Hand-over note: remote control tarantula, after the visit to the novelty importer

The importer wants a prank toy for children of six and up: a lifelike tarantula that runs across a smooth floor, with a one-hand remote control. It sells by impulse at the till, so it has to be a cheap product. They expect 100,000 sets a year.

What they asked for:
- Spider no more than 180 mm long, 200 mm wide and 60 mm high, with the legs in any position. Handset no taller than 125 mm and no wider than 40 mm at the grip.
- Spider and handset together, with cells, under 200 g.
- Both run at 3 V on AAA cells (IEC R03, 10.5 x 44.5 mm at most), which the importer packs. The spider draws about 1.1 W when running.
- At least 0.2 m/s on tile, laminate or lino, in a straight line. It must get itself out of a corner and turn round in a space 500 mm wide.
- One thumb drives it from 4 m away indoors. It stops when the thumb lets go.
- The eyes light up. The legs must shift when it sets off and when it turns back, not sit there like a casting.
- Children will pick it up by a leg and pull. No limb may come off at 60 N.
- Dry rooms, with dust, lint and hair on the floor.
- Toy safety to EN 71 and EN IEC 62115. Battery compartments open only with a tool, and their fixings stay with the door.

The maker is an ordinary toy factory with its own moulding hall, paint line and assembly benches. Outside it has toolmakers, press shops, sheet metal and die casting firms, wire, spring and turned-part makers, rubber moulders, board assemblers, and stockists for motors, switches and screws.

# The design

The brief pulls two ways. A cheap toy wants one motor, yet it must run straight and also turn itself out of a corner. I settle that first, because the body has to fit round the answer.

**Steering with one motor**

Two motors, one per side, would steer both ways. They need a second bridge on the board, and they don't fit where I want them. A tarantula needs a narrow waist, and mine is 25.2 mm wide. Two small cans of 12 x 15.5 mm stood on edge take 24 mm, and two 1.4 mm walls make that 26.8 mm. A steering magnet or servo adds an actuator that does nothing most of the time.

So the front wheels sit in a round carrier that swivels under the thorax, and the drive comes down its swivel axis. Going forward, the gear reaction and the pull of the one driven wheel hold the carrier against a straight stop. In reverse both change sign and swing it 45 degrees to another stop, so the spider backs away in an arc. The wheelbase is 74 mm, so the radius at the rear wheels is 74 / tan 45 = 74 mm. The outer front toe sweeps a circle of about 405 mm, inside the 500 mm allowed. The price is that it steers only in reverse, and always to the same side.

Only the right wheel is pressed on the axle; the left one runs free. Two fixed wheels would have to scrub each time the carrier swings. The stops are two opposite lugs 8.5 mm from the axis, so that play in the trunnion can't skew the straight run.

**Drive**

At 0.2 m/s a 15.4 mm tyre turns at about 250 rpm. A stock 3 V can motor of size 030 gives 0.5 mN m at 9,000 rpm. Three meshes, 8 to 24, 10 to 40 and 8 to 18 teeth, make 27 to 1, hence 330 rpm and 0.27 m/s. A worm would do it in one mesh, but it locks the wheel when a child pushes the spider along. Two of the meshes are crown gears, because the motor lies along the body, the spindle stands upright and the axle lies across.

At 65 percent efficiency the axle gets 0.5 x 27 x 0.65 = 8.8 mN m, or 1.1 N at the tyre. I estimate the drag at 0.07 N, so torque is ample and grip is the limit. If the front axle carries about 54 g, the driven tyre has 0.26 N on it and holds 0.13 N at a friction of 0.5. That is why the rear idlers sit at x = -44, behind the middle of the cells at -33: part of the cells' weight then reaches the front tyres.

On the floor the tyre slips long before the motor stalls. A wheel held by a finger is worse: 1.8 mN m stalled, through 12 to 1 at about 75 percent, puts 16 mN m on the spindle, or 16 / 1.6 = 10 N on one small tooth. The axle gear's face is 0.9 mm wide, so with a form factor of about 0.3 the tooth sees 10 / (0.9 x 0.4 x 0.3) = 93 MPa, and nylon and acetal yield at 80 MPa or less. The resettable fuse trips at 0.8 A against 1 A stalled, but it takes time, so it can't be relied on to save the tooth. Either that face must grow or the board must limit the current at once, and then this case needs a test.

Every mesh pairs nylon with acetal, which wear better together than like on like. The gears are module 0.4, and the bearings that hold them in mesh have 0.05 mm of radial play. Shafts are 1.5 mm steel cut from wire, running in 1.6 mm holes. The carrier halves and gear cover are acetal, because they are bearings too. The carrier has a closed floor with two wheel slots and a pan round the axle gear, which are meant to keep hair out of the teeth.

**Filling the body**

Two AAA cells side by side need a bay 48.3 x 22 mm. The thorax is about 49 mm long, so cells there would leave no room for a 24 mm carrier. They go in the abdomen, which is 45 mm wide, with the receiver board above them. The motor fills the waist, and gears and carrier fill the thorax.

The body splits at a seam: a grey ABS chassis that carries the drive, the cells and the board, and a brown ABS back with 1.4 mm walls. The chassis lies 0.8 mm inside the back's outline, so the brown overhangs the grey. Four screws from below close it. At this volume all the plastic parts are injection moulded, with 0.6 to 1.5 degrees of draft on most walls and ribs and 3 degrees where the mould halves shut on each other, as at the leg notches. The back and limbs get a matt brown coat.

**Legs that trail**

Cranked legs would walk properly, but eight linkages are too many parts for a cheap toy. Mine are passive. Each has an upright peg trapped between chassis and back, and swings 7 degrees each way in a notch. The first leg's toe is 84 mm out, so its swing is 84 x 0.244 = 20.5 mm: the floor drags it to its trailing stop as the spider sets off, and over again when it reverses. On a long straight run the legs are still.

Hard ABS legs could snap underfoot. Thermoplastic rubber of about Shore D 45 bends away. I size for 70 N: the tongue of 3.6 x 3.8 mm sees 5.1 MPa, and the two 3 mm peg sections 5.0 MPa. A channel underneath keeps each leg light, as weight on the feet is drag. The two palps are keyed and don't swing; their tips stay off the floor.

**Signal and handset**

Radio reaches further and needs no line of sight, but brings an antenna and approvals. Infrared is enough for a room. A 38 kHz receiver stands up in a red polycarbonate dome on the abdomen, the highest point of the body, where it sees all round. The decoder has its own rail behind a diode and 220 uF, to ride through the motor's start. One orange LED lights eight clear pins as eyes.

The handset has two grey ABS halves, with a black battery box and door on the finger side. A thumb knob rocks on two trunnions and presses one of two push buttons, whose rubber domes centre it. A button takes 3.5 N at 3.8 mm from the pivot and the knob's face is 10.8 mm out, so the thumb needs 3.5 x 3.8 / 10.8 = 1.2 N. If it is pushed harder, the far end of the rocker lands on the housing.

Both bays take the same stamped, nickel-plated contacts and coil springs. Each door screw has a 1.4 mm neck behind a 2 mm thread, and hangs in a 1.7 mm hole in its door when undone.

**Wiring, assembly and service**

Leads are 28 AWG, soldered by hand without plugs: cheap in parts, slower on the bench. The eye leads have a loop of slack, so that the back can be laid aside.

Contacts, power switch and first gear go into the chassis. The carrier top goes up into its well with spindle and pinion, and the spur gear is pressed on from above while an anvil backs the spindle. Then come axle and wheels, carrier bottom, motor, gear cover and board. The limbs are laid in their seats, the back closes over them, and cells and door follow. In the handset, board and battery box are wired together first, then slid into one half. The user opens only the battery doors; the four body screws give access for repair.

**Check against the brief**

- Spider size: met. About 160 x 181 x 51 mm at the worst leg positions, against 180 x 200 x 60 mm.
- Handset: met. About 110 mm tall and 35 mm wide at the grip, where 125 and 40 mm are allowed.
- Mass: met on estimate, 153 g of the 200 g for the pair with cells.
- Supply: met. Two AAA cells each; 3 V x 0.35 A = 1.05 W in the spider at the motor's rated load. The largest cells, 10.5 x 44.5 mm, fit: the bays have 45.2 mm between the guides and 22 mm across.
- Speed: 0.27 m/s at the motor's rated load, without slip. To be tested, with straightness, as only one lightly loaded tyre drives.
- Turning: the geometry fits, about 405 mm, to one side only. Grip in the reverse arc is to be tested. Getting out of a corner isn't shown: the front left toe swings out from 90 to about 128 mm off the centre line, so a wall close on the left is the case to try. If it jams there, the swivel angle or the front legs must change.
- Range of 4 m and stopping on release: to be tested. Infrared needs a clear view.
- Eyes: provided; brightness to be tested.
- Leg movement: to be tested. They shift at the start and on reversing, then rest.
- 60 N pull: to be tested. Tongue and pegs stay near 5 MPa at 70 N, but the sockets' walls are only 1 mm. Their stress has to be worked out before release, and the walls thickened if it is too high.
- Lint and hair: to be tested. The pan under the carrier clears the floor by only 1.7 mm and the belly by 3 mm, so rugs are out.
- Toy safety: doors need a screwdriver and keep their screws; the rest is to be tested.
- Cheapness: not costed. The hand soldering is where I would look first.

design.py (build123d, millimetres) builds the pieces and their assembly, and ends with product, the parts list, where each made piece names the folder of its shop programs. Its other words: bodies: what moves as one, the first standing still; joins: how the copies of a body hold; joints: a tree, each at 0 in the pose drawn; stops: copies that meet at the end of a range; couples: gears, screws, belts and cables; followers: pushed along until they touch; rolls: how it runs on the floor; cables: drawn only; order: each copy with the way it comes from, and how far; show: about six seconds of the product at work; along: threaded on before the wire is fixed; yearly: how many are made in a year; spec: the ratings, loads, sizes and flows of such a product; drives: what moves each axis. Part 1 of 3:

FILE: design.py
"""Infrared remote control tarantula and its handset. X forward, Y left, Z up; the origin lies on the floor under the waist."""
import math
from bisect import bisect
from functools import cache
from itertools import accumulate

from build123d import *


DRAFT, RIB_DRAFT, CURVE_DRAFT = 1.0, 0.6, 1.5
SHUT_DRAFT = 3  # of notches and windows along which one half of a mould shuts on the other
WALL, RIB, PLAY = 1.2, 1.1, 0.1
CORNER_R, OUTER_R = WALL / 2, 1.5  # where a floor or a roof meets its walls, inside and outside

# Body. Rows: x, half width, height of the crown or keel, fullness
SEAM = ((-20, 21.5), (3, 15.5))  # level round the abdomen, falling through the waist, level round the thorax
SEAM_HIGH, SEAM_LOW = SEAM[0][1], SEAM[1][1]
BACK = ((-66, 1.5, 22.5, 2.3), (-65, 6.5, 27, 2.3), (-63, 11, 31, 2.3), (-59, 16, 35.8, 2.3), (-53, 19.8, 40.5, 2.3), (-45, 22, 44.5, 2.3),
        (-36, 22.7, 47.2, 2.3), (-27, 22.3, 48.5, 2.3), (-19, 21, 48.4, 2.4), (-12, 19, 47, 2.5), (-6, 16.4, 43.6, 2.6), (-1, 13.8, 39, 2.7),
        (3, 12.6, 33.8, 2.7), (7, 14.2, 32.4, 2.7), (11, 16.5, 32.6, 2.4), (16, 18.5, 32.4, 2.2), (24, 19.3, 32.2, 2.1), (32, 18.7, 31.8, 2.1),
        (39, 17.2, 31.2, 2.1), (45, 14.9, 29.9, 2.3), (48.5, 12.6, 28, 2.4), (50.8, 8.4, 23.2, 2.4), (52.3, 1.5, 16.5, 2.4))
KEEL = (20, 16.5, 13.8, 11.5, 10.6, 10.4, 10.4, 10.4, 10.4, 10.4, 9.8, 7.5, 5, 3.2, 2.4, 2.2, 2.2, 2.2, 2.6, 4, 6, 9.5, 14)
BELLY = tuple((x, half, keel, 3.2 if x < 0 else 4) for (x, half, _, _), keel in zip(BACK, KEEL))
JAW_Y = 4.9
JAW = ((44, 3, 21, 2.4), (47, 5.2, 25.5, 2.4), (50.5, 5.5, 26, 2.4), (54, 5.2, 24, 2.4), (56.6, 3.8, 20.5, 2.4), (58.2, 1, 16.4, 2.4))
FANG = ((44, 3, 12, 2.6), (47, 5.2, 9.5, 2.6), (50.5, 5.5, 8.8, 2.6), (54, 5.2, 9.3, 2.6), (56.6, 3.8, 11.3, 2.6), (58.2, 1, 14.4, 2.6))
SHELL_WALL, PILE, CHASSIS_WALL = 1.4, 0.8, 1.8
LIP_IN, LIP_H, LIP_END = 1.5, 1.2, -2
NUB_X, NUB_D, NUB_TOP = -62.4, 4.4, 34.5
DOME_X, DOME_D, DOME_TOP, DOME_RISE, DOME_SEAT, DOME_FLANGE, DOME_WALL = -22, 12.4, 51, 2.6, 45.4, 15, 1.1
EYE_X, EYE_PITCH, EYE_D, EYE_SEAT, EYE_MOUND_R, EYE_MOUND_Z = 44, 2.2, 1.3, 26.8, 6.5, 24.2
EYES = [(i * EYE_PITCH, j * EYE_PITCH) for i, row in ((-1, (-1, 0, 1)), (0, (-1, 0, 1)), (1, (-0.5, 0.5))) for j in row]
EYE_TOPS = (30.2, 30.2, 29.8)
GUIDE_T, GUIDE_PIN_D, GUIDE_SOCKET, EYE_LED_X = 1.0, EYE_D - 2 * PLAY, 4.5, 44.4

# Legs. Root: x, y, degrees from the nose. Path: out from the peg, sideways, height, corner radius. Knuckles: distances from the toe
TONGUE_Z, TONGUE_W, TONGUE_LOW, TONGUE_TOP, TONGUE_FLARE, SWING = 13.8, 3.6, 11.5, 15.3, 0.9, 7
PEG_D, PEG_LOW, PEG_TOP, PEG_SEAT, SOCKET_D = 3, 9.3, 19, 3.3, 5.3
FOOT_Z, LEG_W, LEG_H, LEG_WALL, KNUCKLE, ROOT_END, ROOT_ROUND = 4, 8.6, 8, 1.4, 0.7, 4.8, 3.6
SECTION_STEP = 2.1
LEG_ROOTS = ((33.8, 14.3, 57), (26, 14.8, 85), (18.2, 14.5, 112), (11.3, 11.9, 140))
LEG_PATHS = (((9.4, 0, TONGUE_Z, 0), (19, 0, 37, 6.5), (32.5, 0, 33, 9), (42.5, 0, 25, 20), (55, 0, 17.5, 20), (70, 0, FOOT_Z, 7), (84, 0, FOOT_Z, 0)),
             ((9.4, 0, TONGUE_Z, 0), (15.5, 0, 36.5, 6), (31.5, 0, 36.5, 9), (41.5, 0, 26, 20), (57, 0, FOOT_Z, 7.5), (71, 0, FOOT_Z, 0)),
             ((9.4, 0, TONGUE_Z, 0), (15, 0, 38, 6), (33.5, 0, 36.5, 9), (42.5, 0, 25, 20), (56, 0, FOOT_Z, 7.5), (70, 0, FOOT_Z, 0)),
             ((12.5, 0, TONGUE_Z, 0), (21.5, 0, 44, 6), (48, 0, 35, 12), (82, 0, FOOT_Z, 7), (97.5, 0, FOOT_Z, 0)))
LEG_KNUCKLES = ((35, 57), (33, 50), (33, 50), (40, 64))
LEG_POSE = {"left": (5, 3, -3, 4), "right": (-5, -1, 6, 4)}
PALP_ROOT = (42.3, 11.3, 48)
PALP_PATH = ((5.6, 6.2, TONGUE_Z, 0), (19.5, 8.8, 32.5, 6), (37.5, -1.3, FOOT_Z + 0.6, 9), (45.5, -7.3, FOOT_Z + 0.6, 0))
PALP_KNUCKLES = (27,)
WEB = ((38, 8.4), (41.5, 11.3), (45.4, 11.2), (47.4, 8.8), (45, 4.4), (41, 3.4))  # ties a palp's socket to the well and the front screw post
PALP_TONGUE_W, PALP_PEG_D, PALP_WALL = 4.4, 3.2, 3.1  # a palp is stouter than a leg, and its snug peg holds its tip off the floor

# Fasteners and shafts: tapping screws 2 x 6, steel shafts of 1.5
SCREW_D, SCREW_L, SCREW_HEAD, SCREW_HEAD_H, PILOT, CLEARANCE, BOSS_D, COUNTERBORE = 2, 6, 3.8, 1.66, 1.6, 2.2, 4.2, 4.2
SHELL_SCREWS = [(x, s * y, z) for x, y, z in ((-40, 16.7, SEAM_HIGH), (45.8, 6.2, SEAM_LOW)) for s in (1, -1)]
# A door screw cuts its way once through the keeper, a tight hole in its door; undone, it hangs there by its neck
DOOR_SCREW_L, NECK_D, NECK_L, KEEPER_D, KEEPER_T, DOOR_SCREW_GRIP = 10, 1.4, 5.8, 1.7, 1, 4.4
SHAFT_D, SHAFT_LEAD, TIGHT, KNURL_SEAT = 1.5, 0.15, 1.45, 1.48
GEAR_PLAY = 0.05  # radial play and end float of all that holds teeth in mesh
RUNNING = SHAFT_D + 2 * GEAR_PLAY

# Gear train, module 0.4: 8 to 24, 10 to 40, 8 to 18, in all 27 to 1
MODULE, PRESSURE, BACKLASH = 0.4, 20, 0.06
PINION_TEETH, FIRST_CROWN_TEETH, FIRST_TEETH, SPUR_TEETH, AXLE_CROWN_TEETH = 8, 24, 10, 40, 18
PINION_SHIFT, FIRST_SHIFT, PINION_L = 0.4, 0.3, 3
CROWN_TIPS, CROWN_ROOT = (1.34, 1.4), 2.2  # from the pinion's axis: the tip at its inner and outer end, and the root
CROWN_DISC, CROWN_RIM = 0.9, 0.1
CROWN_FACE = {FIRST_CROWN_TEETH: 1.1, AXLE_CROWN_TEETH: 0.9}
RATIOS = (AXLE_CROWN_TEETH / PINION_TEETH, SPUR_TEETH / FIRST_TEETH, FIRST_CROWN_TEETH / PINION_TEETH)
CARRIER_X, AXLE_Z, MOTOR_Z = 30, 7.5, 23
FIRST_X = CARRIER_X - MODULE * (FIRST_TEETH + SPUR_TEETH) / 2
WELL_D, WELL_TOP, FIRST_Z, GEAR_Z, SPUR_W, HUB_D, HUB_TOP = 24.8, 17.6, 19.6, 22.1, 1.8, 3.4, 25.6
ROOF_Z, FIRST_FACE = WELL_TOP + WALL, MOTOR_Z - CROWN_ROOT
SPINDLE_Z, SHAFT_TOP, AXLE_L = 10, 27.6, 19
SPINDLE_L, GEAR_PIN_L = SHAFT_TOP - SPINDLE_Z, SHAFT_TOP - WELL_TOP
COVER_Z, COVER_HALF, HOOD_HALF, HOOD_Z, COVER_BOSS_TOP = 24.2, 8.8, 2.9, 25.8, 28.8
COVER_SCREWS = ((38.9, -6.6, COVER_Z), (-11, 0, 29))

# Motor, size 030
MOTOR_X, MOTOR_D, MOTOR_FLATS, MOTOR_L, MOTOR_CAP, MOTOR_BOSS, MOTOR_BOSS_H, MOTOR_SHAFT_L, MOTOR_TAB_Y, MOTOR_TABS = 12.5, 15.5, 12, 18.6, 3, 4.5, 1.2, 4.5, 5, 1.5
MOTOR_REAR, MOTOR_TOP = MOTOR_X - MOTOR_L, MOTOR_Z + MOTOR_FLATS / 2
CRADLE_XS, CRADLE_HALF = (-1, 8), 9
STRAP_HALF, STRAP_END = 4.4, COVER_SCREWS[1][0] - 2.4
STRAP = ((MOTOR_X + 0.6, -STRAP_HALF), (MOTOR_X + 0.6, STRAP_HALF), (MOTOR_REAR, STRAP_HALF), (STRAP_END, 2.2, 2.1), (STRAP_END, -2.2, 2.1), (MOTOR_REAR, -STRAP_HALF))

# Wheel carrier and wheels
CARRIER_D, CARRIER_LOW, CARRIER_TAPER, CARRIER_SCREW_X, SPIGOT_D, SPIGOT_H, TRUNNION_D, COLLAR_D = 24.2, 3, 12, 8.3, 4, 0.8, 3.6, 6
CARRIER_TOP, PAN_WALL, PAN_GAP = 17.1, 0.8, 0.5  # the gap clears the vestige of the gate on the axle crown's rim
GATE_FLAT_X = CARRIER_D / 2 - 0.5  # a flat on the rim keeps the gates' vestiges clear of the well
BEARING_Y, BEARING_W, WHEEL_Y, WHEEL_W, WHEEL_HUB_L, WHEEL_D, RIM_D, RIDGE_D, TREAD_R = 3.3, 1, 6.1, 2.8, 3.4, 15, 12, 12.8, 1.1
TYRE_STRETCH = 0.5  # the tyre is moulded, and drawn, so much smaller than its rim
TYRE_FITTED_D = math.sqrt(WHEEL_D ** 2 + RIM_D ** 2 - (RIM_D - TYRE_STRETCH) ** 2)  # 15.4, which leaves 0.7 under the carrier's roof
LUG_R, LUG_D, LUG_ANGLES, SWIVEL = 8.5, 2, (90, 270), 45
IDLER_X, IDLER_Y, IDLER_D, IDLER_W, IDLER_LUG, IDLER_PIN_L = -44, 8.4, 9, 2.4, 3.4, 6  # behind the cells' middle, so that the front wheels carry half the weight
IDLER_PIN = ((0, -IDLER_PIN_L), (SHAFT_D / 2 - SHAFT_LEAD, -IDLER_PIN_L), (SHAFT_D / 2, SHAFT_LEAD - IDLER_PIN_L), (SHAFT_D / 2, 0), (1.4, 0), (1.4, 0.4), (1.2, 0.6), (0, 0.6))

# Bay for two AAA cells (IEC R03), alike in spider and handset: cells along X, mouth toward -Z
CELL_D, CELL_L, CELL_NUB, CELL_Y = 10.3, 44.3, 1.2, 5.45
CONTACT_T, CONTACT_W, CONTACT_H, TAIL_W, TAIL_TOP, SPRING_D, SPRING_WIRE, SPRING_L = 0.4, 9.4, 8, 3.2, 9.6, 6, 0.4, 2.6
CONTACT_HOLE, TAIL_HOLE_AT, BARB, BARB_AT, BARB_L = 1.5, 8, 0.2, -2.8, 1.4
PIP_D, PIP_H = 3.4, 0.6  # the pip lies 0.5 behind the guides: the shortest nub, 0.8, reaches it, and the flat end of a reversed cell does not
BAY_L, BAY_W, BAY_DEEP, BAY_GUIDE = CELL_L + SPRING_L + PIP_H + 2 * CONTACT_T, 22, 5.5, 1.55
BAY_X, DOOR_Z, DOOR_SCREW_X, DOOR_SLIDE, DOOR_TAB_W, DOOR_RIB_H = -33.3, 10.5, -5, 1.4, 7, 2.4
BAY_Z = DOOR_Z + WALL + BAY_DEEP - PLAY
DOOR_BOSS_Z = DOOR_Z + WALL + DOOR_SCREW_GRIP - DOOR_SCREW_L
BAY_REAR, BAY_FRONT, BAY_TOP = BAY_X - BAY_L / 2, BAY_X + BAY_L / 2, BAY_Z + BAY_DEEP + WALL

# Switches, lamps and the receiver board
SWITCH_AT, SWITCH_L, SWITCH_W, SWITCH_H, SWITCH_LEVER, SWITCH_TRAVEL, SWITCH_PITCH = (-24, -16.2, 19.7), 8.5, 3.7, 3.5, 5, 2, 2.5
TACT_W, TACT_H, TACT_BODY, TACT_BUTTON, TACT_SPAN, TACT_PITCH, TACT_TRAVEL, TACT_PRELOAD = 6, 5, 3.5, 3.5, 9, 4.5, 1, 0.3
LED_D, LED_FLANGE, LED_H, LED_LEAD, LED_SOCKET = 3, 3.8, 5.16, 4, 3.1
BOARD_T, BOARD_CORNER, BOARD_AT, BOARD_L, BOARD_W, BOARD_SCREW, BOARD_REST_X = 1.0, 1, (-28.3, 0, 29.4), 25, 18, (-9, 0), -22.3
SENSOR_X, SENSOR_PITCH, SENSOR_Z, WIRE_HOLE = 2.6, 2.54, 15.6, 0.9
BOARD_PADS = {name: ((10.6, -y), (10.6, y)) for name, y in (("battery", 7), ("motor", 4.2), ("switch", 1.4))} | {"eyes": ((-7.8, 7), (-10.6, 7))}

# Handset, in its own frame: X toward the fingers, Z up. Outlines: x, z, corner radius
HANDSET_AT, HANDSET_TURN = (130, -40, 0), 50
GRIP_HALF, SPINE_X, RIM_X, SHOULDER_Z, HAND_WALL, FOOT_H, FOOT_X = 17.5, -2, 5, 72.5, 1.3, 3.8, 23.2
BEAD_W, BEAD_H, FOOT_LIP_H, SEAM_GROOVE = 2, 0.5, 1.5, 0.35  # a bead runs round the thumb face and the shield, and on round the foot as a lip
SHIELD_TOP, SHIELD_X = 106.4, 22.4
SHIELD = ((79, 14.2, 5.2, 0), (85, 9.6, 4.2, 0), (103, 4.5, 3.6, 0), (104.6, 4, 3.4, 0.3), (105.8, 3.3, 2.9, 1), (SHIELD_TOP, 2.4, 2, 2))  # z, half width, thickness, rounding of the tip
CHEEK = ((-29, 93, 2.6), (-22.5, 88.6, 20), (-15, 82, 14), (-10.5, 73, 14), (-8, 66, 3), (2, 66, 3), (3, 74, 3), (17.5, 101, 2.6), (8, 104.5, 6), (-8, 103, 12), (-22, 98, 12))
CHEEK_ROOM = ((-20, 93, 1.5), (-12.5, 84, 6), (-7.5, 72, 6), (-6, 64, 1.5), (6, 64, 1.5), (6, 78, 1.5), (4.5, 82, 1.5), (14.5, 99, 1.5), (9, 103, 1.5), (-8, 102, 4))
CHEEK_HALF, CHEEK_EDGE = 4.8, 2.2
BROW = ((-25.5, 3.2, 98.6, 3), (-19, 5.6, 103, 3.5), (-9.5, 6.4, 106.3, 4), (1, 6.8, 107.8, 4), (10, 6.7, 107.3, 4), (15, 6, 106.4, 4), (20.5, 3.4, 104.4, 4))
BROW_BASE = 90
BROW_EDGE = ((-27, 99.2, 0), (-20, 95.6, 0), (-6, 98.9, 0), (-2, 94.5, 0), (13.5, 94.5, 0), (21.2, 108, 0), (21.2, 112, 0), (-27, 112, 0))
STRUT = ((4.2, 95.5, 0), (0.8, 88, 0), (1.8, 75, 0), (3.4, 75, 0), (5.6, 80, 0), (5.3, 87.5, 0), (9.4, 95.5, 0))
STRUT_HALF = 6.1
THUMB_BOSS = ((53.5, 2, -5, 3), (54.8, 5.6, -8.2, 3), (58, 8.8, -9.6, 3), (65, 10.6, -10, 3), (72, 9, -10.3, 3), (78, 6.6, -10.8, 3), (84, 5, -10.5, 3), (90, 3.4, -8, 3))
THUMB_Z, THUMB_DISH_R, THUMB_DISH_X, THUMB_WINDOW = 65, 22, -9, (6.6, 8.6)
PAD = ((-7.4, 57, 0), (-7.4, 44.5, 3), (-1.2, 39.5, 0), (-1.2, 57, 0))
PAD_HALF, PAD_EDGE, HAND_SWITCH_Z = 4.4, 2, 50.8
LAMPS = {"pilot": (5.6, 105.2, -22), "emitter": (12, 104.6, 30)}  # x and z of the flange, lean
LAMP_BOSS_D, LAMP_BOSS_L, BARREL_HALF, BARREL_FOOT = 6.6, 4.4, 6.4, -1.8  # each boss spreads down the brow's flanks as an oval barrel
HAND_SCREWS, HAND_SCREW_SEAT = ((-14.3, 100.8), (12.4, 97.4)), 2
DOWELS, DOWEL_L, DOWEL_SLOT_L = ((2, 1.9), (16, 1.9)), 8, 2  # knurled pins that hold the halves together at the foot
COWL = ((0, 17, 23.4, 3.6), (25, 17, 23.7, 3.6), (50, 17, 24, 3.6), (55, 17, 23.2, 3.6), (62, 16.9, 17.6, 3.6), (69, 16.4, 13.6, 3.4), (76, 13.8, 12.8, 3), (81, 9.8, 12.6, 3), (84, 4, 10.5, 3))
COWL_BASE, COWL_SPLIT = 3.5, ((RIM_X, 53), (19, 65))
HAND_BAY_AT, HAND_FLANGE_X, HAND_FLANGE_HALF, HAND_FLANGE_TOP = (13, 0, 29.4), 2.4, 15.8, 42
HAND_DOOR_SCREW, HAND_TAB_X = (17, 58.2), 20.7
HAND_BOARD_X, HAND_BOARD_Z, HAND_BOARD_L, HAND_BOARD_W = 1.2, 58, 28, 31
HAND_PAD_Y = 6.5  # the leads' holes lie over the hollow of the thumb boss, which takes their solder joints
HAND_PADS = {"battery": ((4.4, -HAND_PAD_Y), (4.4, HAND_PAD_Y)), **{lamp: ((7, s * HAND_PAD_Y), (9.6, s * HAND_PAD_Y)) for lamp, s in (("pilot", -1), ("emitter", 1))}}
KNOB_D, KNOB_X, KNOB_T, STEM_D, PIVOT_X, PIVOT_D, PIVOT_HALF, ROCKER_ARM, ROCKER_W, ROCK = 11, -16.3, 4.2, 4.2, -5.5, 3, 5.5, 3.6, 4, 11
ROCKER_NOSE, ROCKER_TAIL, ROCKER_STOP = 3.8, 5.4, 2  # from the pivot: where it presses a button, its ends, and the wall that stops them
OVERLOAD_ROCK = 16  # a switch closes at ROCK; pushed harder, dome and board give until the arm meets that wall
GATE_POCKET_D, GATE_POCKET_DEEP = 1.8, 0.6  # behind each trunnion, for its gate's vestige

ADD, CUT, CLIP = Mode.ADD, Mode.SUBTRACT, Mode.INTERSECT
LOW = (Align.CENTER, Align.CENTER, Align.MIN)


# ---------------------------------------------------------------- shapes that several pieces use

def tan(degrees):
    return math.tan(math.radians(degrees))


def polar(r, degrees):
    return r * math.cos(math.radians(degrees)), r * math.sin(math.radians(degrees))


def outline(points, grow=0.0):
    """A closed wire through (x, y, corner radius), grown outward."""
    spots = [Vector(*p[:2]) for p in points]
    sense = math.copysign(1, sum(a.cross(b).Z for a, b in zip(spots, spots[1:] + spots[:1])))
    corners = []
    for k, point in enumerate(points):
        u, v = (spots[k] - spots[k - 1]).normalized(), (spots[(k + 1) % len(spots)] - spots[k]).normalized()
        turn = math.atan2(u.cross(v).Z, u.dot(v))
        at = spots[k] + (u + v).normalized().cross(Vector(0, 0, sense)) * (grow / math.cos(turn / 2))
        r = point[2] + grow * math.copysign(1, turn * sense) if len(point) > 2 and point[2] else 0
        run = r * abs(math.tan(turn / 2))
        corners.append((at - u * run, at + (v - u).normalized() * (r / math.cos(turn / 2) - r), at + v * run) if r else (at, None, at))
    edges = []
    for (start, middle, end), following in zip(corners, corners[1:] + corners[:1]):
        if middle is not None:
            edges.append(Edge.make_three_point_arc(start, middle, end))
        edges.append(Edge.make_line(end, following[0]))
    return Wire(edges)


def prism(points, z0, z1, draft=0.0, on=Plane.XY):
    """The outline at z1, growing toward z0 by the draft."""
    if not draft:
        return Solid.extrude(Face(on.offset(z0) * outline(points)), on.z_dir * (z1 - z0))
    return Solid.make_loft([on.offset(z0) * outline(points, tan(draft) * abs(z1 - z0)), on.offset(z1) * outline(points)], ruled=True)


def block(x0, x1, y0, y1, z0, z1, draft=0.0, r=0.0, on=Plane.XY):
    return prism(((x0, y0, r), (x1, y0, r), (x1, y1, r), (x0, y1, r)), z0, z1, draft, on)


def rounded(solid, way, r):
    """The solid with the edges of its furthest face that way rounded."""
    return solid.fillet(r, solid.faces().sort_by(Axis((0, 0, 0), way))[-1].edges())


def post(x, y, z0, z1, d, draft=0.0, on=Plane.XY):
    """Diameter d at z1, growing toward z0 by the draft."""
    base, high = Plane(on.from_local_coords((x, y, z0)), on.x_dir, on.z_dir * (z1 - z0)), abs(z1 - z0)
    return Solid.make_cone(d / 2 + tan(draft) * high, d / 2, high, base) if draft else Solid.make_cylinder(d / 2, high, base)


def turned(profile):
    """A body of revolution about Z, from (radius, z, corner radius)."""
    return Solid.revolve(Face(Plane.XZ * outline(profile)), 360, Axis.Z)


def bore(x, y, mouth, end, d, lead=0.3, on=Plane.XY, draft=0.0):
    """A hole with a lead-in at its mouth."""
    way = math.copysign(lead, end - mouth)
    return on.location * Pos(x, y) * turned(((0, mouth), (d / 2 + lead, mouth), (d / 2, mouth + way), (d / 2 - tan(draft) * abs(end - mouth), end), (0, end)))


def pilot(x, y, mouth, end, on=Plane.XY):
    """The cored hole for a tapping screw; it has its nominal size half way along the thread."""
    return bore(x, y, mouth, end, PILOT + tan(DRAFT) * (SCREW_L - WALL), on=on, draft=DRAFT)


def peg(x, y, root, tip, d, lead=0.3, on=Plane.XY):
    """A straight pin with a lead-in at its tip."""
    way = math.copysign(lead, tip - root)
    return on.location * Pos(x, y) * turned(((0, root), (d / 2, root), (d / 2, tip - way), (d / 2 - lead, tip), (0, tip)))


def spaced(rows, count):
    """Rows at even steps, on curves that pass through the given ones and never overshoot them."""
    steps = [math.dist(a[:3], b[:3]) for a, b in zip(rows, rows[1:])]
    rates = [[(v - u) / h for u, v in zip(a, b)] for a, b, h in zip(rows, rows[1:], steps)]
    slopes = [rates[0], *([2 * p * q / (p + q) if p * q > 0 else 0 for p, q in zip(a, b)] for a, b in zip(rates, rates[1:])), rates[-1]]
    run, out = [0, *accumulate(steps)], []
    for i in range(count):
        s = i * run[-1] / (count - 1)
        k = min(bisect(run, s) - 1, len(steps) - 1)
        t, h = (s - run[k]) / steps[k], steps[k]
        out.append(tuple((1 + 2 * t) * (1 - t) ** 2 * a + t * (1 - t) ** 2 * h * p + t * t * (3 - 2 * t) * b + t * t * (t - 1) * h * q
                         for a, b, p, q in zip(rows[k], rows[k + 1], slopes[k], slopes[k + 1])))
    return out


def oval(degrees, n):
    """A point on the unit oval of fullness n: 2 is a circle, 6 nearly a square."""
    c, s = polar(1, degrees)
    r = (abs(c) ** n + abs(s) ** n) ** (-1 / n)
    return r * c, r * s


@cache
def inside(rows, wall, side):
    """The rows of the surface that lies one wall inside; side is 1 under a crown and -1 over a keel."""
    if not wall:
        return rows
    fine, out = spaced(rows, 600), []
    first, last = rows[0][0] + wall * 0.999, rows[-1][0] - wall * 0.999
    for k in range(61):
        x = (first + last - (last - first) * math.cos(k * math.pi / 60)) / 2
        near = [(row, math.sqrt(wall ** 2 - (row[0] - x) ** 2)) for row in fine if abs(row[0] - x) <= wall]
        out.append((x, min(row[1] - drop for row, drop in near), side * min(side * row[2] - drop for row, drop in near), near[len(near) // 2][0][3]))
    return tuple(out)


@cache
def hull(rows, base, side=1, wall=0.0, count=14):
    """A smooth half body along X that stands (side 1) or hangs (side -1) on base, a height or a function of x."""
    sections = []
    for x, half, crown, n in spaced(inside(rows, wall, side), count):
        foot = base(x) if callable(base) else base
        high = crown - foot
        lean = tan(CURVE_DRAFT) * abs(high)
        points = [Vector(x, (half - lean * v) * u, foot + high * v) for u, v in (oval(15 * k, n) for k in range(13))]
        ways = [Vector(0, -lean, way * high) * (math.pi / 12) for way in (1, -1)]
        sections.append(Wire([Edge.make_spline(points, ways, parameters=list(range(13)), scale=False), Edge.make_line(points[-1], points[0])]))
    return Solid.make_loft(sections)


def fused(*solids):
    return solids[0].fuse(*solids[1:]) if len(solids) > 1 else solids[0]


# ---------------------------------------------------------------- body

def seam_blend(x):
    (x0, high), (x1, low) = SEAM
    return (high + low) / 2 - (high - low) / 2 * math.sin(math.pi * max(-0.5, min(0.5, (x - (x0 + x1) / 2) / (1.5 * (x1 - x0)))))


def back_base(x):
    return seam_blend(x) - 1.5


def belly_base(x):
    return seam_blend(x) + 2.2


def seam_side(side, lift=0.0):
    """All that lies above (1) or below (-1) the seam."""
    line = [(x, z + lift) for x, z in ((-90, SEAM_HIGH), *SEAM, (90, SEAM_LOW))]
    return prism([*line, (90, side * 80), (-90, side * 80)], -50, 50, on=Plane.XZ)


@cache
def back(wall=0.0):
    """Abdomen, thorax and both jaws above the seam."""
    return fused(hull(BACK, back_base, 1, wall, 56), *(Pos(0, s * JAW_Y) * hull(JAW, SEAM_LOW - 1.2 + s * 0.1, 1, wall) for s in (1, -1)))


@cache
def belly(wall=0.0):
    """The same below the seam, with the fangs."""
    return fused(hull(BELLY, belly_base, -1, PILE + wall, 56), *(Pos(0, s * JAW_Y) * hull(FANG, SEAM_LOW + 1.2 + s * 0.1, -1, PILE + wall * 0.8) for s in (1, -1)))


def roots():
    """Where each leg and palp is pegged, X pointing outward, and how far it swings."""
    return [(Location((x, s * y, 0), s * angle), swing) for (x, y, angle), swing in (*((root, SWING) for root in LEG_ROOTS), (PALP_ROOT, 0)) for s in (1, -1)]


def socket(z0, z1):
    """The boss round a leg's peg, run out into the side wall."""
    r = SOCKET_D / 2
    return prism(((-r, -r, r - 0.1), (8, -r), (8, r), (-r, r, r - 0.1)), z0, z1, RIB_DRAFT)


def notch(swing):
    """The gap in the chassis wall for a leg's tongue; its sides are the leg's stops, and hold a palp still."""
    half = TONGUE_W / 2 / math.cos(math.radians(swing)) if swing else PALP_TONGUE_W / 2 + PLAY
    side = [(-2, half - 0.8), (-1, half + PLAY), (2, half + 2 * tan(swing)), (10, half + 10 * tan(swing))]
    return prism([*side, *((x, -y) for x, y in reversed(side))], SEAM_LOW + 3, TONGUE_LOW, SHUT_DRAFT)


def make_upper_shell():
    x, y, z = SWITCH_AT
    rib_x = x + SWITCH_L / 2 - PLAY
    with BuildPart() as fittings:
        add([post(sx, sy, 45, sz, BOSS_D, DRAFT) for sx, sy, sz in SHELL_SCREWS])
        add([block(sx - RIB / 2, sx + RIB / 2, sy, sy * 1.5, 45, sz + 2, RIB_DRAFT) for sx, sy, sz in SHELL_SCREWS[:2]])  # ties to the wall
        add([at * socket(34, SEAM_LOW) for at, _ in roots()])
        add(post(DOME_X, 0, 52, DOME_SEAT, DOME_FLANGE + 1, DRAFT))
        add(block(EYE_X - 3.7, EYE_X + 3.7, -4.6, 4.6, 34, EYE_SEAT, DRAFT, 1))
        add(block(rib_x - RIB, rib_x, y - 1.8, y + 1.8, 48, z + PLAY, RIB_DRAFT))  # holds the switch down
        add(block(rib_x - RIB + PLAY, rib_x - PLAY, y * 1.5, y, 48, SEAM_HIGH + 2, RIB_DRAFT))  # ties that rib to the wall
        add([at * bore(0, 0, SEAM_LOW, 36, PEG_SEAT, draft=DRAFT) for at, _ in roots()], mode=CUT)
        add(seam_side(1, -0.5).cut(hull(BACK, back_base, 1, SHELL_WALL / 2, 56)), mode=CUT)
    with BuildPart() as shell:
        add(back())
        add(Pos(NUB_X, 0) * turned(((0, 24), (NUB_D / 2 + 0.5, 24), (NUB_D / 2, NUB_TOP, NUB_D / 2 - 0.2), (0, NUB_TOP))))
        add(Pos(EYE_X - 0.6, 0, EYE_MOUND_Z) * Solid.make_sphere(EYE_MOUND_R, angle1=0))
        add(seam_side(-1), mode=CUT)
        add(back(SHELL_WALL), mode=CUT)
        add(fittings.part)
        add([post(DOME_X, 0, DOME_SEAT, 55, DOME_D + 2 * PLAY), *(post(EYE_X + ex, ey, 35, EYE_SEAT, EYE_D, RIB_DRAFT) for ex, ey in EYES)], mode=CUT)
        add([pilot(sx, sy, sz, sz + 7.5) for sx, sy, sz in SHELL_SCREWS], mode=CUT)
    return shell.part


def barb(half):
    """The saw tooth on a contact's edge; its ramp leads the way in."""
    return (half, BARB_AT, 0), (half + BARB, BARB_AT, 0), (half + BARB, BARB_AT + 0.4, 0), (half, BARB_AT + BARB_L, 0)


@cache
def bay_pocket(mouth):
    """The room for two cells, with a rib between them, slots for the contacts, seats for their barbs and ways for their tails."""
    end, grip, guide_end = BAY_L / 2, CONTACT_W / 2 - 0.045, -2

    def slot(s, y, half, deep, top=CONTACT_H / 2):
        upper, lower = (tan(RIB_DRAFT) * (CONTACT_H / 2 - z) for z in (top, mouth))
        return prism(((s * (end + upper), top), (s * (end + lower), mouth), (s * (end - deep - lower), mouth), (s * (end - deep - upper), top)), -y - half, -y + half, on=Plane.XZ)
    with BuildPart() as pocket:
        add(rounded(block(-end + BAY_GUIDE, end - BAY_GUIDE, -BAY_W / 2, BAY_W / 2, mouth, BAY_DEEP, RIB_DRAFT), (0, 0, 1), CORNER_R))
        add(prism(((-1.6, BAY_DEEP), (1.6, BAY_DEEP), (0.45, 2.9), (-0.45, 2.9)), -end + 6, end - 6, on=Plane.YZ), mode=CUT)
        add([slot(-1, 0, CELL_Y + grip, CONTACT_T + PLAY / 2), slot(-1, 0, CELL_Y + SPRING_D / 2 + 0.5, 2), *(slot(s, 0, CELL_Y + grip, 2, guide_end) for s in (1, -1))])
        for y in (CELL_Y, -CELL_Y):
            add([slot(1, y, grip, CONTACT_T + PLAY / 2), slot(1, y, SPRING_D / 2 + 0.5, 2), slot(1, y, TAIL_W / 2 + 0.3, 2, TAIL_TOP)])
        for s, y, half in ((-1, 0, CELL_Y + grip), (1, CELL_Y, grip), (1, -CELL_Y, grip)):
            seats = [(y + u, z) for u, z, _ in (*barb(half), *((-u, z, r) for u, z, r in reversed(barb(half))))]
            add(prism(seats, s * end, s * (end - CONTACT_T - PLAY / 2), on=Plane.YZ))
    return pocket.part


def door_outline(grow=0.0, slide=0.0):
    rear, front, half, ear = BAY_REAR - grow, BAY_FRONT + WALL + grow + slide, BAY_W / 2 + grow, 3 + grow
    tip = DOOR_SCREW_X + ear + slide
    return ((rear, -half, 0.6), (front, -half, 0.6), (front, -ear), (tip, -ear, ear - 0.2), (tip, ear, ear - 0.2), (front, ear), (front, half, 0.6), (rear, half, 0.6))


def motor_section(grow=0.0, side_play=0.0):
    """The can's outline, seen along the shaft."""
    r, flat = MOTOR_D / 2 + grow + side_play, MOTOR_FLATS / 2 + grow
    corner = math.sqrt(r * r - flat * flat)
    return Face(Wire([Edge.make_three_point_arc((corner, -flat), (r, 0), (corner, flat)), Edge.make_line((corner, flat), (-corner, flat)),
                      Edge.make_three_point_arc((-corner, flat), (-r, 0), (-corner, -flat)), Edge.make_line((-corner, -flat), (corner, -flat))]))


def well(wall=0.0):
    """The round housing of the wheel carrier. It narrows above the axle, to pass the legs' sockets."""
    r, top = WELL_D / 2 + wall, WELL_TOP + wall
    return Pos(CARRIER_X, 0) * turned(((0, 0), (r + tan(DRAFT) * AXLE_Z, 0), (r, AXLE_Z), (r - tan(CARRIER_TAPER) * (top - AXLE_Z), top), (0, top)))


def swivel_slot(straight):
    """The curved slot for one of the carrier's lugs; its ends are the stops for straight ahead and for reverse."""
    half = LUG_D / 2 + 2 * PLAY
    lost = math.degrees(2 * PLAY / LUG_R)
    a, b = straight - SWIVEL + lost, straight - lost
    ring = Solid.revolve(Face(Plane.XZ * outline(((LUG_R - half, WELL_TOP - 1), (LUG_R + half, WELL_TOP - 1), (LUG_R + half, ROOF_Z + 1), (LUG_R - half, ROOF_Z + 1)))), b - a, Axis.Z)
    return Pos(CARRIER_X, 0) * fused(Rot(Z=a) * ring, *(post(*polar(LUG_R, end), WELL_TOP - 1, ROOF_Z + 1, 2 * half) for end in (a, b)))


def tab_chimney():
    """Open from above, it leaves a ledge in the bay's rear wall that catches the door's tab."""
    return block(BAY_REAR - 1.2, BAY_REAR - PLAY / 2, -DOOR_TAB_W / 2 - 0.2, DOOR_TAB_W / 2 + 0.2, BAY_TOP + 1, DOOR_Z + WALL - PLAY, SHUT_DRAFT)


def bay_fillet(side):
    """The round in the corner where the bay's side wall rises from the belly; it is sunk a little into both."""
    room, y, sections = hull(BELLY, belly_base, -1, PILE + CHASSIS_WALL, 56), BAY_W / 2 + WALL + PLAY / 2, []
    for k in range(12):
        x = BAY_REAR + 2.5 + k * (BAY_L - 3) / 11
        corner, outward = (Vector(at, min(point.Z for point, _ in room.find_intersection_points(Axis((x, at, 0), (0, 0, 1)))) - 0.03) for at in (y, y + CORNER_R))
        floor, wall = (outward - corner).normalized(), Vector(0, 1)
        run = CORNER_R / tan(floor.get_angle(wall) / 2)
        start, end, heel = (Vector(x, side * p.X, p.Y) for p in (corner + wall * run, corner + floor * run, corner - (wall + floor) * 0.4))
        sections.append(Wire([Edge.make_tangent_arc(start, (0, 0, -1), end), Edge.make_line(end, heel), Edge.make_line(heel, start)]))
    return Solid.make_loft(sections)


def make_chassis():
    """The grey belly."""
    x, y, z = SWITCH_AT
    seat, under = DOOR_Z + WALL, BOARD_AT[2]
    rim = [Vector(rx, half) for rx, half, _, _ in spaced(inside(BELLY, LIP_IN + 0.15, -1), 70) if rx < LIP_END]
    rim = Edge.make_spline([*(Vector(p.X, -p.Y) for p in reversed(rim)), *rim])
    with BuildPart() as lip:
        add(Solid.extrude(Face(Wire([rim, Edge.make_line(rim @ 1, rim @ 0)])), (0, 0, 30)))
        add([seam_side(1, LIP_H), seam_side(-1, -0.5)], mode=CUT)
    with BuildPart() as fittings:
        add(rounded(block(BAY_REAR - WALL, BAY_FRONT + WALL, -BAY_W / 2 - WALL, BAY_W / 2 + WALL, seat, BAY_TOP, RIB_DRAFT, 1.6), (0, 0, 1), OUTER_R))
        add([block(BAY_FRONT, DOOR_SCREW_X + 5.8, -4.4, 4.4, 4, seat + WALL, DRAFT, 3), block(BAY_FRONT - 4, BAY_FRONT + DOOR_SLIDE + 2 * WALL + PLAY, -BAY_W / 2 - 1.5, BAY_W / 2 + 1.5, 4, seat + WALL + PLAY, DRAFT)])  # round the door's recess
        add(post(DOOR_SCREW_X, 0, seat, MOTOR_Z - MOTOR_FLATS / 2 - PLAY, BOSS_D, DRAFT))
        add(well(WALL))
        add([post(CARRIER_X, 0, WELL_TOP, GEAR_Z - PLAY, COLLAR_D, DRAFT), post(FIRST_X, 0, AXLE_Z, FIRST_Z - GEAR_PLAY, 4, DRAFT)])
        add([post(cx, cy, base, cz, BOSS_D, DRAFT) for (cx, cy, cz), base in zip(COVER_SCREWS, (WELL_TOP, BAY_TOP - 0.5))])
        add(post(*COVER_SCREWS[0][:2], AXLE_Z, ROOF_Z, BOSS_D + 0.4, DRAFT))  # foot of the front boss, on the well's flank
        add(post(BOARD_AT[0] + BOARD_SCREW[0], 0, BAY_TOP - 0.5, under, BOSS_D, DRAFT))
        add(block(BOARD_REST_X - RIB / 2, BOARD_REST_X + RIB / 2, -BOARD_W / 2 - 1.3, BOARD_W / 2 + 1.3, BAY_TOP - 0.5, under + BOARD_T, RIB_DRAFT))
        add([block(cx - RIB / 2, cx + RIB / 2, -CRADLE_HALF, CRADLE_HALF, 0, MOTOR_Z - 1, RIB_DRAFT) for cx in CRADLE_XS])
        add([block(BAY_FRONT + 0.6, MOTOR_REAR - 2 * PLAY, s * 3.4, s * 4.6, seat + 0.5, MOTOR_Z - 2.5, RIB_DRAFT) for s in (1, -1)])  # stops behind the motor
        add(block(x - SWITCH_L / 2 - WALL, x + SWITCH_L / 2 + WALL, -24, -BAY_W / 2 - 0.6, 8, z - 0.5, DRAFT))
        add([post(sx, sy, 0, sz, COUNTERBORE + 2, DRAFT) for sx, sy, sz in SHELL_SCREWS])
        add([block(sx - 1.6, sx + 1.6, sy, sy * 1.5, 8, sz - 0.6, DRAFT) for sx, sy, sz in SHELL_SCREWS[:2]])
        add([at * socket(0, TONGUE_LOW) for at, _ in roots()])
        add([prism([(wx, s * wy) for wx, wy in WEB], 0, TONGUE_LOW - 0.5, DRAFT) for s in (1, -1)])
        add(seam_side(-1, 0.2).cut(hull(BELLY, belly_base, -1, PILE + CHASSIS_WALL / 2, 56)), mode=CUT)
    with BuildPart() as chassis:
        add(belly())
        add(seam_side(1), mode=CUT)
        add(lip.part)
        add(block(BAY_REAR - 2, BAY_FRONT + DOOR_SLIDE + 2 * WALL + 2 * PLAY, -BAY_W / 2 - WALL, BAY_W / 2 + WALL, 18, DOOR_Z, 2, 2))  # flat land round the door
        add(belly(CHASSIS_WALL), mode=CUT)
        add(fittings.part)
        add([bay_fillet(s) for s in (1, -1)])
        add(Pos(BAY_X, 0, BAY_Z) * bay_pocket(-BAY_DEEP - 1), mode=CUT)
        add(prism(door_outline(PLAY, DOOR_SLIDE), 3, seat, DRAFT), mode=CUT)
        add(tab_chimney(), mode=CUT)
        add([well(), bore(CARRIER_X, 0, WELL_TOP, GEAR_Z, TRUNNION_D + 2 * GEAR_PLAY, 0.2)], mode=CUT)
        add([*(swivel_slot(angle) for angle in LUG_ANGLES), bore(FIRST_X, 0, FIRST_Z - GEAR_PLAY, WELL_TOP, KNURL_SEAT, 0.15)], mode=CUT)
        add(Solid.extrude(Plane.YZ.offset(MOTOR_REAR) * Pos(0, MOTOR_Z) * motor_section(side_play=PLAY), (MOTOR_L, 0, 0)), mode=CUT)
        add(block(BOARD_REST_X - 2, BOARD_REST_X + 2, -BOARD_W / 2 - PLAY, BOARD_W / 2 + PLAY, under, under + 2), mode=CUT)
        add([block(x - SWITCH_L / 2 - PLAY, x + SWITCH_L / 2 + PLAY, y - SWITCH_W / 2 - PLAY, y + SWITCH_W / 2 + PLAY, z + 1, z - SWITCH_H, DRAFT),
             block(x - 2.5, x + 2.5, y - 1.25, y + 1.25, 8, z - 1, DRAFT)], mode=CUT)
        add([pilot(DOOR_SCREW_X, 0, seat, MOTOR_Z), pilot(BOARD_AT[0] + BOARD_SCREW[0], 0, under, BAY_TOP),
             *(pilot(cx, cy, cz, cz - SCREW_L + WALL - 0.5) for cx, cy, cz in COVER_SCREWS)], mode=CUT)
        add([post(sx, sy, 0, sz - WALL, COUNTERBORE, DRAFT) for sx, sy, sz in SHELL_SCREWS], mode=CUT)
        add([post(sx, sy, sz - 2, sz + 1, CLEARANCE) for sx, sy, sz in SHELL_SCREWS], mode=CUT)
        add([at * notch(swing) for at, swing in roots()], mode=CUT)
        add([at * bore(0, 0, TONGUE_LOW, PEG_LOW - 0.2, PEG_SEAT, draft=DRAFT) for at, _ in roots()], mode=CUT)
    return chassis.part


def make_dome():
    """The red window. The infrared receiver stands up in it, and a lead-in guides it there as the shell closes."""
    r, top, room = DOME_D / 2, DOME_TOP - DOME_SEAT, DOME_D / 2 - DOME_WALL
    with BuildPart() as dome:
        with BuildSketch(Plane.XZ):
            with BuildLine():
                rim = Polyline((room - 0.05, top - DOME_RISE - 0.4), (room, -0.3), (room + 0.7, -1), (DOME_FLANGE / 2, -1), (DOME_FLANGE / 2, 0), (r, 0), (r - 0.05, top - DOME_RISE))
                TangentArc((0, top), rim @ 1, tangent=(1, 0))
                Line((0, top), (0, top - DOME_WALL))
                TangentArc((0, top - DOME_WALL), rim @ 0, tangent=(1, 0))
            make_face()
        revolve(axis=Axis.Z)
    return dome.part


def make_light_guide():
    """Eight clear pins carry the light of one LED to the eyes."""
    with BuildPart() as guide:
        add(block(-3.5, 3.5, -3.4, 3.4, -GUIDE_T, 0, r=0.8))
        add([peg(x, y, 0, EYE_TOPS[round(x / EYE_PITCH) + 1] - EYE_SEAT, GUIDE_PIN_D, 0.15) for x, y in EYES])
        add(post(EYE_LED_X - EYE_X, 0, -GUIDE_T, -GUIDE_T - GUIDE_SOCKET, LED_SOCKET + 2, DRAFT))
        add(bore(EYE_LED_X - EYE_X, 0, -GUIDE_T - GUIDE_SOCKET, -GUIDE_T, LED_SOCKET, 0.15), mode=CUT)
    return guide.part


def idler_hole(side):
    return bore(IDLER_X, IDLER_D / 2, -side * (IDLER_Y - IDLER_W / 2 - PLAY), -side * 2, KNURL_SEAT, 0.2, Plane.XZ)


def make_battery_door():
    """It carries the two idlers; three ribs stiffen it and cradle the cells, and a fourth ties the idlers' lugs"""
    seat, axle, edge = DOOR_Z + WALL, IDLER_D / 2, BAY_W / 2 - PLAY
    cheek = IDLER_Y - IDLER_W / 2 - PLAY
    with BuildPart() as door:
        add(prism(door_outline(-PLAY), DOOR_Z, seat))
        add(prism(((BAY_REAR - 1.1, seat), (BAY_REAR + 1.3, seat), (BAY_REAR + 0.2, seat + 1), (BAY_REAR - 1.1, seat + 1)), -DOOR_TAB_W / 2, DOOR_TAB_W / 2, on=Plane.XZ))
        add([block(BAY_REAR + start, BAY_FRONT - DOOR_SLIDE - 2, y - RIB / 2, y + RIB / 2, seat, seat + DOOR_RIB_H) for start, y in ((2, RIB / 2 - edge), (0.7, 0), (2, edge - RIB / 2))])
        add(block(IDLER_X - RIB / 2, IDLER_X + RIB / 2, 1 - cheek, cheek - 1, DOOR_Z, axle + 1.5, DRAFT))
        for s in (1, -1):
            add(block(IDLER_X - 2, IDLER_X + 2, s * (cheek - IDLER_LUG), s * (cheek - PLAY), DOOR_Z, axle - 2, DRAFT, 0.5))
            add(idler_hole(s), mode=CUT)
        add(post(DOOR_SCREW_X, 0, DOOR_Z, DOOR_BOSS_Z, BOSS_D + 0.2, DRAFT))  # takes in the thread of the undone screw
        add([post(DOOR_SCREW_X, 0, seat, DOOR_BOSS_Z + KEEPER_T, CLEARANCE, DRAFT), bore(DOOR_SCREW_X, 0, DOOR_BOSS_Z, seat, KEEPER_D, 0.15)], mode=CUT)
    return door.part


# ---------------------------------------------------------------- legs and palps

@cache
def spine(path):
    """A limb's centre line, from just under its root to the toe."""
    spots = [Vector(*p[:3]) for p in path]
    here, edges = spots[0] - (spots[1] - spots[0]).normalized() * ROOT_END, []
    for before, at, after, (*_, r) in zip(spots, spots[1:], spots[2:], path[1:]):
        u, v = (at - before).normalized(), (after - at).normalized()
        run = r * tan(u.get_angle(v) / 2)
        edges += [Edge.make_line(here, at - u * run), Edge.make_tangent_arc(at - u * run, u, at + v * run)]
        here = at + v * run
    return Wire([*edges, Edge.make_line(here, spots[-1])])


def across(line, s):
    """The plane square to a centre line at length s, its X level."""
    t = max(0, min(1, s / line.length))
    way = line % t
    return Plane(line @ t + way * (s - t * line.length), Vector(-way.Y, way.X, 0), way)

@cache
def limb_skin(path, knuckles):
    """Round on top, swollen at each knuckle, with a flat oval foot."""
    line = spine(path)
    toe, w, h = line.length, LEG_W, LEG_H
    foot = 10.2 if len(knuckles) > 1 else w + 0.2
    girth = [(0, 3, 2.8), (1.2, w - 2.2, h - 2.4), (ROOT_ROUND, w - 0.2, h - 0.8), (16, w + 0.2, h + 0.3)]
    for k in reversed(knuckles):
        girth += [(toe - k - 6, w, h), (toe - k, w + KNUCKLE, h + KNUCKLE), (toe - k + 5, w - 0.1, h - 0.2)]
    girth += [(toe - 17, w - 0.6, h - 1), (toe - 11, foot, 6.8), (toe - 6, foot - 0.4, 6.4), (toe - 2, foot - 3.2, 4.8), (toe, 1.8, 1.6)]
    ring = [oval(a, 2.1 if 0 <= a % 360 <= 180 else 3.2) for a in (270 + 22.5 * k for k in range(16))]
    return Solid.make_loft([Wire([Edge.make_spline([across(line, s).from_local_coords((u * wide / 2, v * high / 2)) for u, v in ring], periodic=True, parameters=list(range(17)))])
                            for s, wide, high in spaced(girth, round(toe / SECTION_STEP))])


@cache
def limb_channel(path, wall):
    """A channel cores each limb out from below, so that its foot lies lightly on the floor; its roof is thicker over the tongue."""
    line = spine(path)
    toe, half, roof = line.length, LEG_W / 2 - wall, LEG_H / 2 - min(wall, 2.1)
    rows = [(-1.5, half - 0.1, 1.1), (18, half, roof), (toe - 30, half - 0.1, roof - 0.1), (toe - 17, half - 0.2, roof - 0.5), (toe - 9, half, roof - 0.8), (toe - 5, half - 0.5, 0.8), (toe - 3.5, 0.7, 0.4)]
    sections = []
    for s, c, top in spaced(rows, round(toe / SECTION_STEP)):
        on, low, flare = across(line, s), -LEG_H / 2 - 0.9, 0.8
        side = [(c + flare, low), (c + flare * 0.6, low * 0.6), (c + flare * 0.2, low * 0.2), (c * 0.93, top * 0.35), (c * 0.6, top * 0.82)]
        points = [on.from_local_coords(p) for p in (*side, (0, top), *((-u, v) for u, v in reversed(side)))]
        sections.append(Wire([Edge.make_spline(points, parameters=[0, 1.2, 2.4, 3.6, 4.6, 5.6, 6.6, 7.6, 8.8, 10, 11.2]), Edge.make_line(points[-1], points[0])]))
    return Solid.make_loft(sections)


def limb(path, knuckles, tongue=TONGUE_W, peg_d=PEG_D, wall=LEG_WALL):
    """A flared tongue with an upright peg holds each limb between chassis and shell; a leg's peg has play, which lets the foot drop onto the floor"""
    reach, heading = math.hypot(*path[0][:2]), math.degrees(math.atan2(path[0][1], path[0][0]))
    r, half = peg_d / 2, tongue / 2
    side = [(-r - PLAY, half, r), (reach - 4.2, half, 2), (reach - 2.4, TONGUE_W / 2 + TONGUE_FLARE, 0), (reach, TONGUE_W / 2 + TONGUE_FLARE, 0)]
    with BuildPart() as piece:
        add(limb_skin(path, knuckles))
        add(Rot(Z=heading) * prism([*side, *((x, -y, corner) for x, y, corner in reversed(side))], TONGUE_LOW, TONGUE_TOP))
        add(limb_channel(path, wall), mode=CUT)
        add([peg(0, 0, TONGUE_Z, tip, peg_d) for tip in (PEG_LOW, PEG_TOP)])
    return piece.part


def make_first_leg():
    return limb(LEG_PATHS[0], LEG_KNUCKLES[0])


def make_second_leg():
    return limb(LEG_PATHS[1], LEG_KNUCKLES[1])


def make_third_leg():
    return limb(LEG_PATHS[2], LEG_KNUCKLES[2])


def make_fourth_leg():
    return limb(LEG_PATHS[3], LEG_KNUCKLES[3])


@cache
def make_left_palp():
    return limb(PALP_PATH, PALP_KNUCKLES, PALP_TONGUE_W, PALP_PEG_D, PALP_WALL)


def make_right_palp():
    return mirror(make_left_palp(), Plane.XZ)


# ---------------------------------------------------------------- drive

def involute(angle):
    return math.tan(angle) - angle


def half_tooth(teeth, shift, r):
    """Half the angle, in radians, that an involute tooth takes up at radius r."""
    pressure = math.radians(PRESSURE)
    base = MODULE * teeth / 2 * math.cos(pressure)
    return (math.pi / 2 + 2 * shift * math.tan(pressure) - BACKLASH / 2 / MODULE) / teeth + involute(pressure) - involute(math.acos(min(1, base / r)))


def spur_face(teeth, shift, phase=0.0):
    """Involute teeth; at phase 0 one points along +X."""
    pitch = MODULE * teeth / 2
    root, tip = pitch + MODULE * (shift - 1.25), pitch + MODULE * (1 + min(shift, 0.3))
    start = max(root, pitch * math.cos(math.radians(PRESSURE)))
    edges = []
    for k in range(teeth):
        def at(r, side, tooth=k):
            return polar(r, phase + tooth * 360 / teeth + side * math.degrees(half_tooth(teeth, shift, r)))
        middle = (start + tip) / 2
        edges += [Edge.make_three_point_arc(at(start, -1), at(middle, -1), at(tip, -1)), Edge.make_line(at(tip, -1), at(tip, 1)),
                  Edge.make_three_point_arc(at(tip, 1), at(middle, 1), at(start, 1))]
        if start > root + 0.02:
            edges += [Edge.make_line(at(start, 1), at(root, 1)), Edge.make_line(at(root, 1), at(root, -1, k + 1)), Edge.make_line(at(root, -1, k + 1), at(start, -1, k + 1))]
        else:
            edges.append(Edge.make_line(at(start, 1), at(start, -1, k + 1)))
    return Face(Wire(edges))


def crown_radii(teeth):
    inner = MODULE * teeth / 2 * 0.97
    return inner, inner + CROWN_FACE[teeth]


def crown_disc(teeth):
    return post(0, 0, -CROWN_DISC, 0, 2 * (crown_radii(teeth)[1] + CROWN_RIM))


def crown_teeth(teeth):
    """Face teeth for the 8 tooth pinion, standing on z = 0, with a gap on the X axis. At each radius the tooth is the rack that suits the pinion there."""
    sections = []
    for r, tip in zip(crown_radii(teeth), CROWN_TIPS):
        rolling = r * PINION_TEETH / teeth
        slope = math.tan(math.acos(MODULE * PINION_TEETH / 2 * math.cos(math.radians(PRESSURE)) / rolling))
        half = math.pi * r / teeth - rolling * half_tooth(PINION_TEETH, PINION_SHIFT, rolling) - BACKLASH / 2
        low, top = (min(half + (d - rolling) * slope, math.pi * r / teeth - 0.13) for d in (CROWN_ROOT, tip))
        sections.append(Plane.YZ.offset(r) * outline(((-low, 0), (low, 0), (top, CROWN_ROOT - tip), (-top, CROWN_ROOT - tip))))
    tooth = Solid.make_loft(sections, ruled=True)
    return [Rot(Z=(k + 0.5) * 360 / teeth) * tooth for k in range(teeth)]


def make_pinion():
    with BuildPart() as pinion:
        extrude(spur_face(PINION_TEETH, PINION_SHIFT), PINION_L, dir=(0, 0, 1))
        add(bore(0, 0, 0, PINION_L, TIGHT, 0.15), mode=CUT)
    return pinion.part


def make_first_gear():
    """A crown gear with a pinion standing in its middle; it runs free on the gear pin. The crown's face lies on z = 0."""
    low, top = FIRST_Z - FIRST_FACE, HUB_TOP - FIRST_FACE
    with BuildPart() as gear:
        add([crown_disc(FIRST_CROWN_TEETH), post(0, 0, -CROWN_DISC, low, HUB_D)])
        add(crown_teeth(FIRST_CROWN_TEETH))
        extrude(spur_face(FIRST_TEETH, FIRST_SHIFT), top, dir=(0, 0, 1))
        add(bore(0, 0, low, top, RUNNING, 0.15), mode=CUT)
    return gear.part


def make_spur_gear():
    with BuildPart() as gear:
        extrude(spur_face(SPUR_TEETH, -FIRST_SHIFT, 180 / SPUR_TEETH), SPUR_W, dir=(0, 0, 1))
        add(post(0, 0, SPUR_W, HUB_TOP - GEAR_Z, HUB_D, DRAFT))
        add(bore(0, 0, 0, HUB_TOP - GEAR_Z, KNURL_SEAT, 0.2), mode=CUT)
    return gear.part


def make_axle_crown():
    """Its long hub holds the axle sideways between the carrier's two bearing walls; the short end takes the teeth's thrust."""
    thrust_end, hub_end = CROWN_ROOT - BEARING_Y + GEAR_PLAY, CROWN_ROOT + BEARING_Y - PLAY
    with BuildPart() as gear:
        add([crown_disc(AXLE_CROWN_TEETH), post(0, 0, -CROWN_DISC, thrust_end, HUB_D)])
        add(crown_teeth(AXLE_CROWN_TEETH))
        add(post(0, 0, 0, hub_end, HUB_D, DRAFT))
        add(bore(0, 0, thrust_end, hub_end, KNURL_SEAT, 0.2), mode=CUT)
    return gear.part


def shaft(length):
    with BuildPart() as rod:
        Cylinder(SHAFT_D / 2, length, align=LOW)
        chamfer(rod.edges().filter_by(GeomType.CIRCLE), SHAFT_LEAD)
    return rod.part


def make_spindle():
    return shaft(SPINDLE_L)


def make_axle():
    return shaft(AXLE_L)


def make_gear_pin():
    return shaft(GEAR_PIN_L)


def make_dowel():
    return shaft(DOWEL_L)


def make_idler_pin():
    with BuildPart() as pin:
        add(turned(IDLER_PIN))
    return pin.part


def wheel(hole, hub_l):
    """A rim with a ridge that keeps the tyre on, a web, and a hub that is longer than the rim is wide."""
    half, end, rim, hub = WHEEL_W / 2, hub_l / 2, RIM_D / 2, HUB_D / 2 + 0.1
    side = [(hole / 2 + 0.2, end), (hub, end), (hub + 0.1, 0.6), (rim - 1.2, 0.6), (rim - 1.1, half), (rim, half), (rim, 0.5), (RIDGE_D / 2, 0.4)]
    with BuildPart() as piece:
        add(turned([(hole / 2, end - 0.2), *side, *((r, -z) for r, z in reversed(side)), (hole / 2, 0.2 - end)]))
    return piece.part


def make_drive_wheel():
    """The axle places it, so its hub stays clear of the carrier's walls."""
    return wheel(KNURL_SEAT, WHEEL_HUB_L - 4 * PLAY)


def make_free_wheel():
    return wheel(RUNNING, WHEEL_HUB_L)


def make_tyre():
    half, rim, groove = WHEEL_W / 2, (RIM_D - TYRE_STRETCH) / 2, (RIDGE_D - TYRE_STRETCH) / 2
    side = [(WHEEL_D / 2, half, TREAD_R), (rim, half), (rim, 0.5), (groove, 0.4)]
    with BuildPart() as tyre:
        add(turned([*side, *((r, -z, *rest) for r, z, *rest in reversed(side))]))
    return tyre.part


def make_idler():
    half, rim = IDLER_W / 2, IDLER_D / 2
    side = [(RUNNING / 2, half - 0.15), (RUNNING / 2 + 0.15, half), (1.8, half), (2, 0.6), (rim - 1.4, 0.6), (rim - 1.2, half - 0.2), (rim, half - 0.2, 0.7)]
    with BuildPart() as idler:
        add(turned([*side, *((r, -z, *rest) for r, z, *rest in reversed(side))]))
    return idler.part


def carrier_half(end, taper, round_corners=False):
    """A cup from the axle's plane (z = 0) to end, with two bearing walls, two outer bearings, two bosses and a flat for its gate."""
    way = math.copysign(1, end)
    outer, floor = WHEEL_Y + WHEEL_HUB_L / 2 + PLAY, end - way * WALL
    cup = post(0, 0, 0, end, CARRIER_D - 2 * tan(taper) * abs(end), taper)
    with BuildPart() as half:
        add(cup)
        add(post(0, 0, 0, floor, CARRIER_D - 2 * RIB - 2 * tan(taper) * abs(floor), taper), mode=CUT)
        for s in (1, -1):
            add(block(-14, 14, s * BEARING_Y, s * (BEARING_Y + BEARING_W), floor, 0, RIB_DRAFT))
            add(block(-1.8, 1.8, s * outer, s * 14, floor, 0, RIB_DRAFT))
            add(block(s * (CARRIER_SCREW_X - 3.1), s * 16, -BEARING_Y - 0.5, BEARING_Y + 0.5, floor, 0, DRAFT, 3))
        add(rounded(cup, (0, 0, way), OUTER_R) if round_corners else cup, mode=CLIP)
        if round_corners:
            fillet(half.edges().filter_by_position(Axis.Z, floor - 0.01, floor + 0.01), CORNER_R)
        add(block(-14, GATE_FLAT_X - tan(DRAFT) * abs(end), -14, 14, 0, end, DRAFT), mode=CLIP)
        add(post(0, 0, -AXLE_L / 2 - 0.3, AXLE_L / 2 + 0.3, RUNNING, on=Plane.XZ), mode=CUT)
    return half.part


def make_carrier_top():
    """Its long trunnion turns in the roof of the well, and is the spindle's lower bearing. Two opposite lugs meet their stops together, so its play can't skew it."""
    top, neck, trunnion = CARRIER_TOP - AXLE_Z, SPINDLE_Z + PINION_L + PLAY - AXLE_Z, GEAR_Z - PLAY - AXLE_Z
    with BuildPart() as carrier:
        add(carrier_half(top, CARRIER_TAPER, round_corners=True))
        add(post(0, 0, top, WELL_TOP - AXLE_Z, COLLAR_D))  # the weight rests on this collar, which is greased
        add([post(0, 0, top, neck, TRUNNION_D, DRAFT), peg(0, 0, top, trunnion, TRUNNION_D, 0.2)])
        add([peg(*polar(LUG_R, angle), top - WALL / 2, ROOF_Z - PLAY - AXLE_Z, LUG_D, 0.2) for angle in LUG_ANGLES])
        add(bore(0, 0, neck, trunnion, RUNNING, 0.2), mode=CUT)
        for x in (CARRIER_SCREW_X, -CARRIER_SCREW_X):
            add([bore(x, 0, 0, SPIGOT_H, SPIGOT_D + PLAY, 0.2), pilot(x, 0, SPIGOT_H, top - WALL)], mode=CUT)
    return carrier.part


def crown_pan(wall=0.0):
    """The trough in the carrier's floor that the axle crown dips into."""
    r = crown_radii(AXLE_CROWN_TEETH)[1] + CROWN_RIM + PAN_GAP + wall
    return post(0, 0, CROWN_TIPS[0] - PAN_GAP - wall, BEARING_Y - GEAR_PLAY + wall, 2 * r, on=Plane.XZ) & block(-r, r, -r, r, -r - 1, CARRIER_LOW + WALL - AXLE_Z)
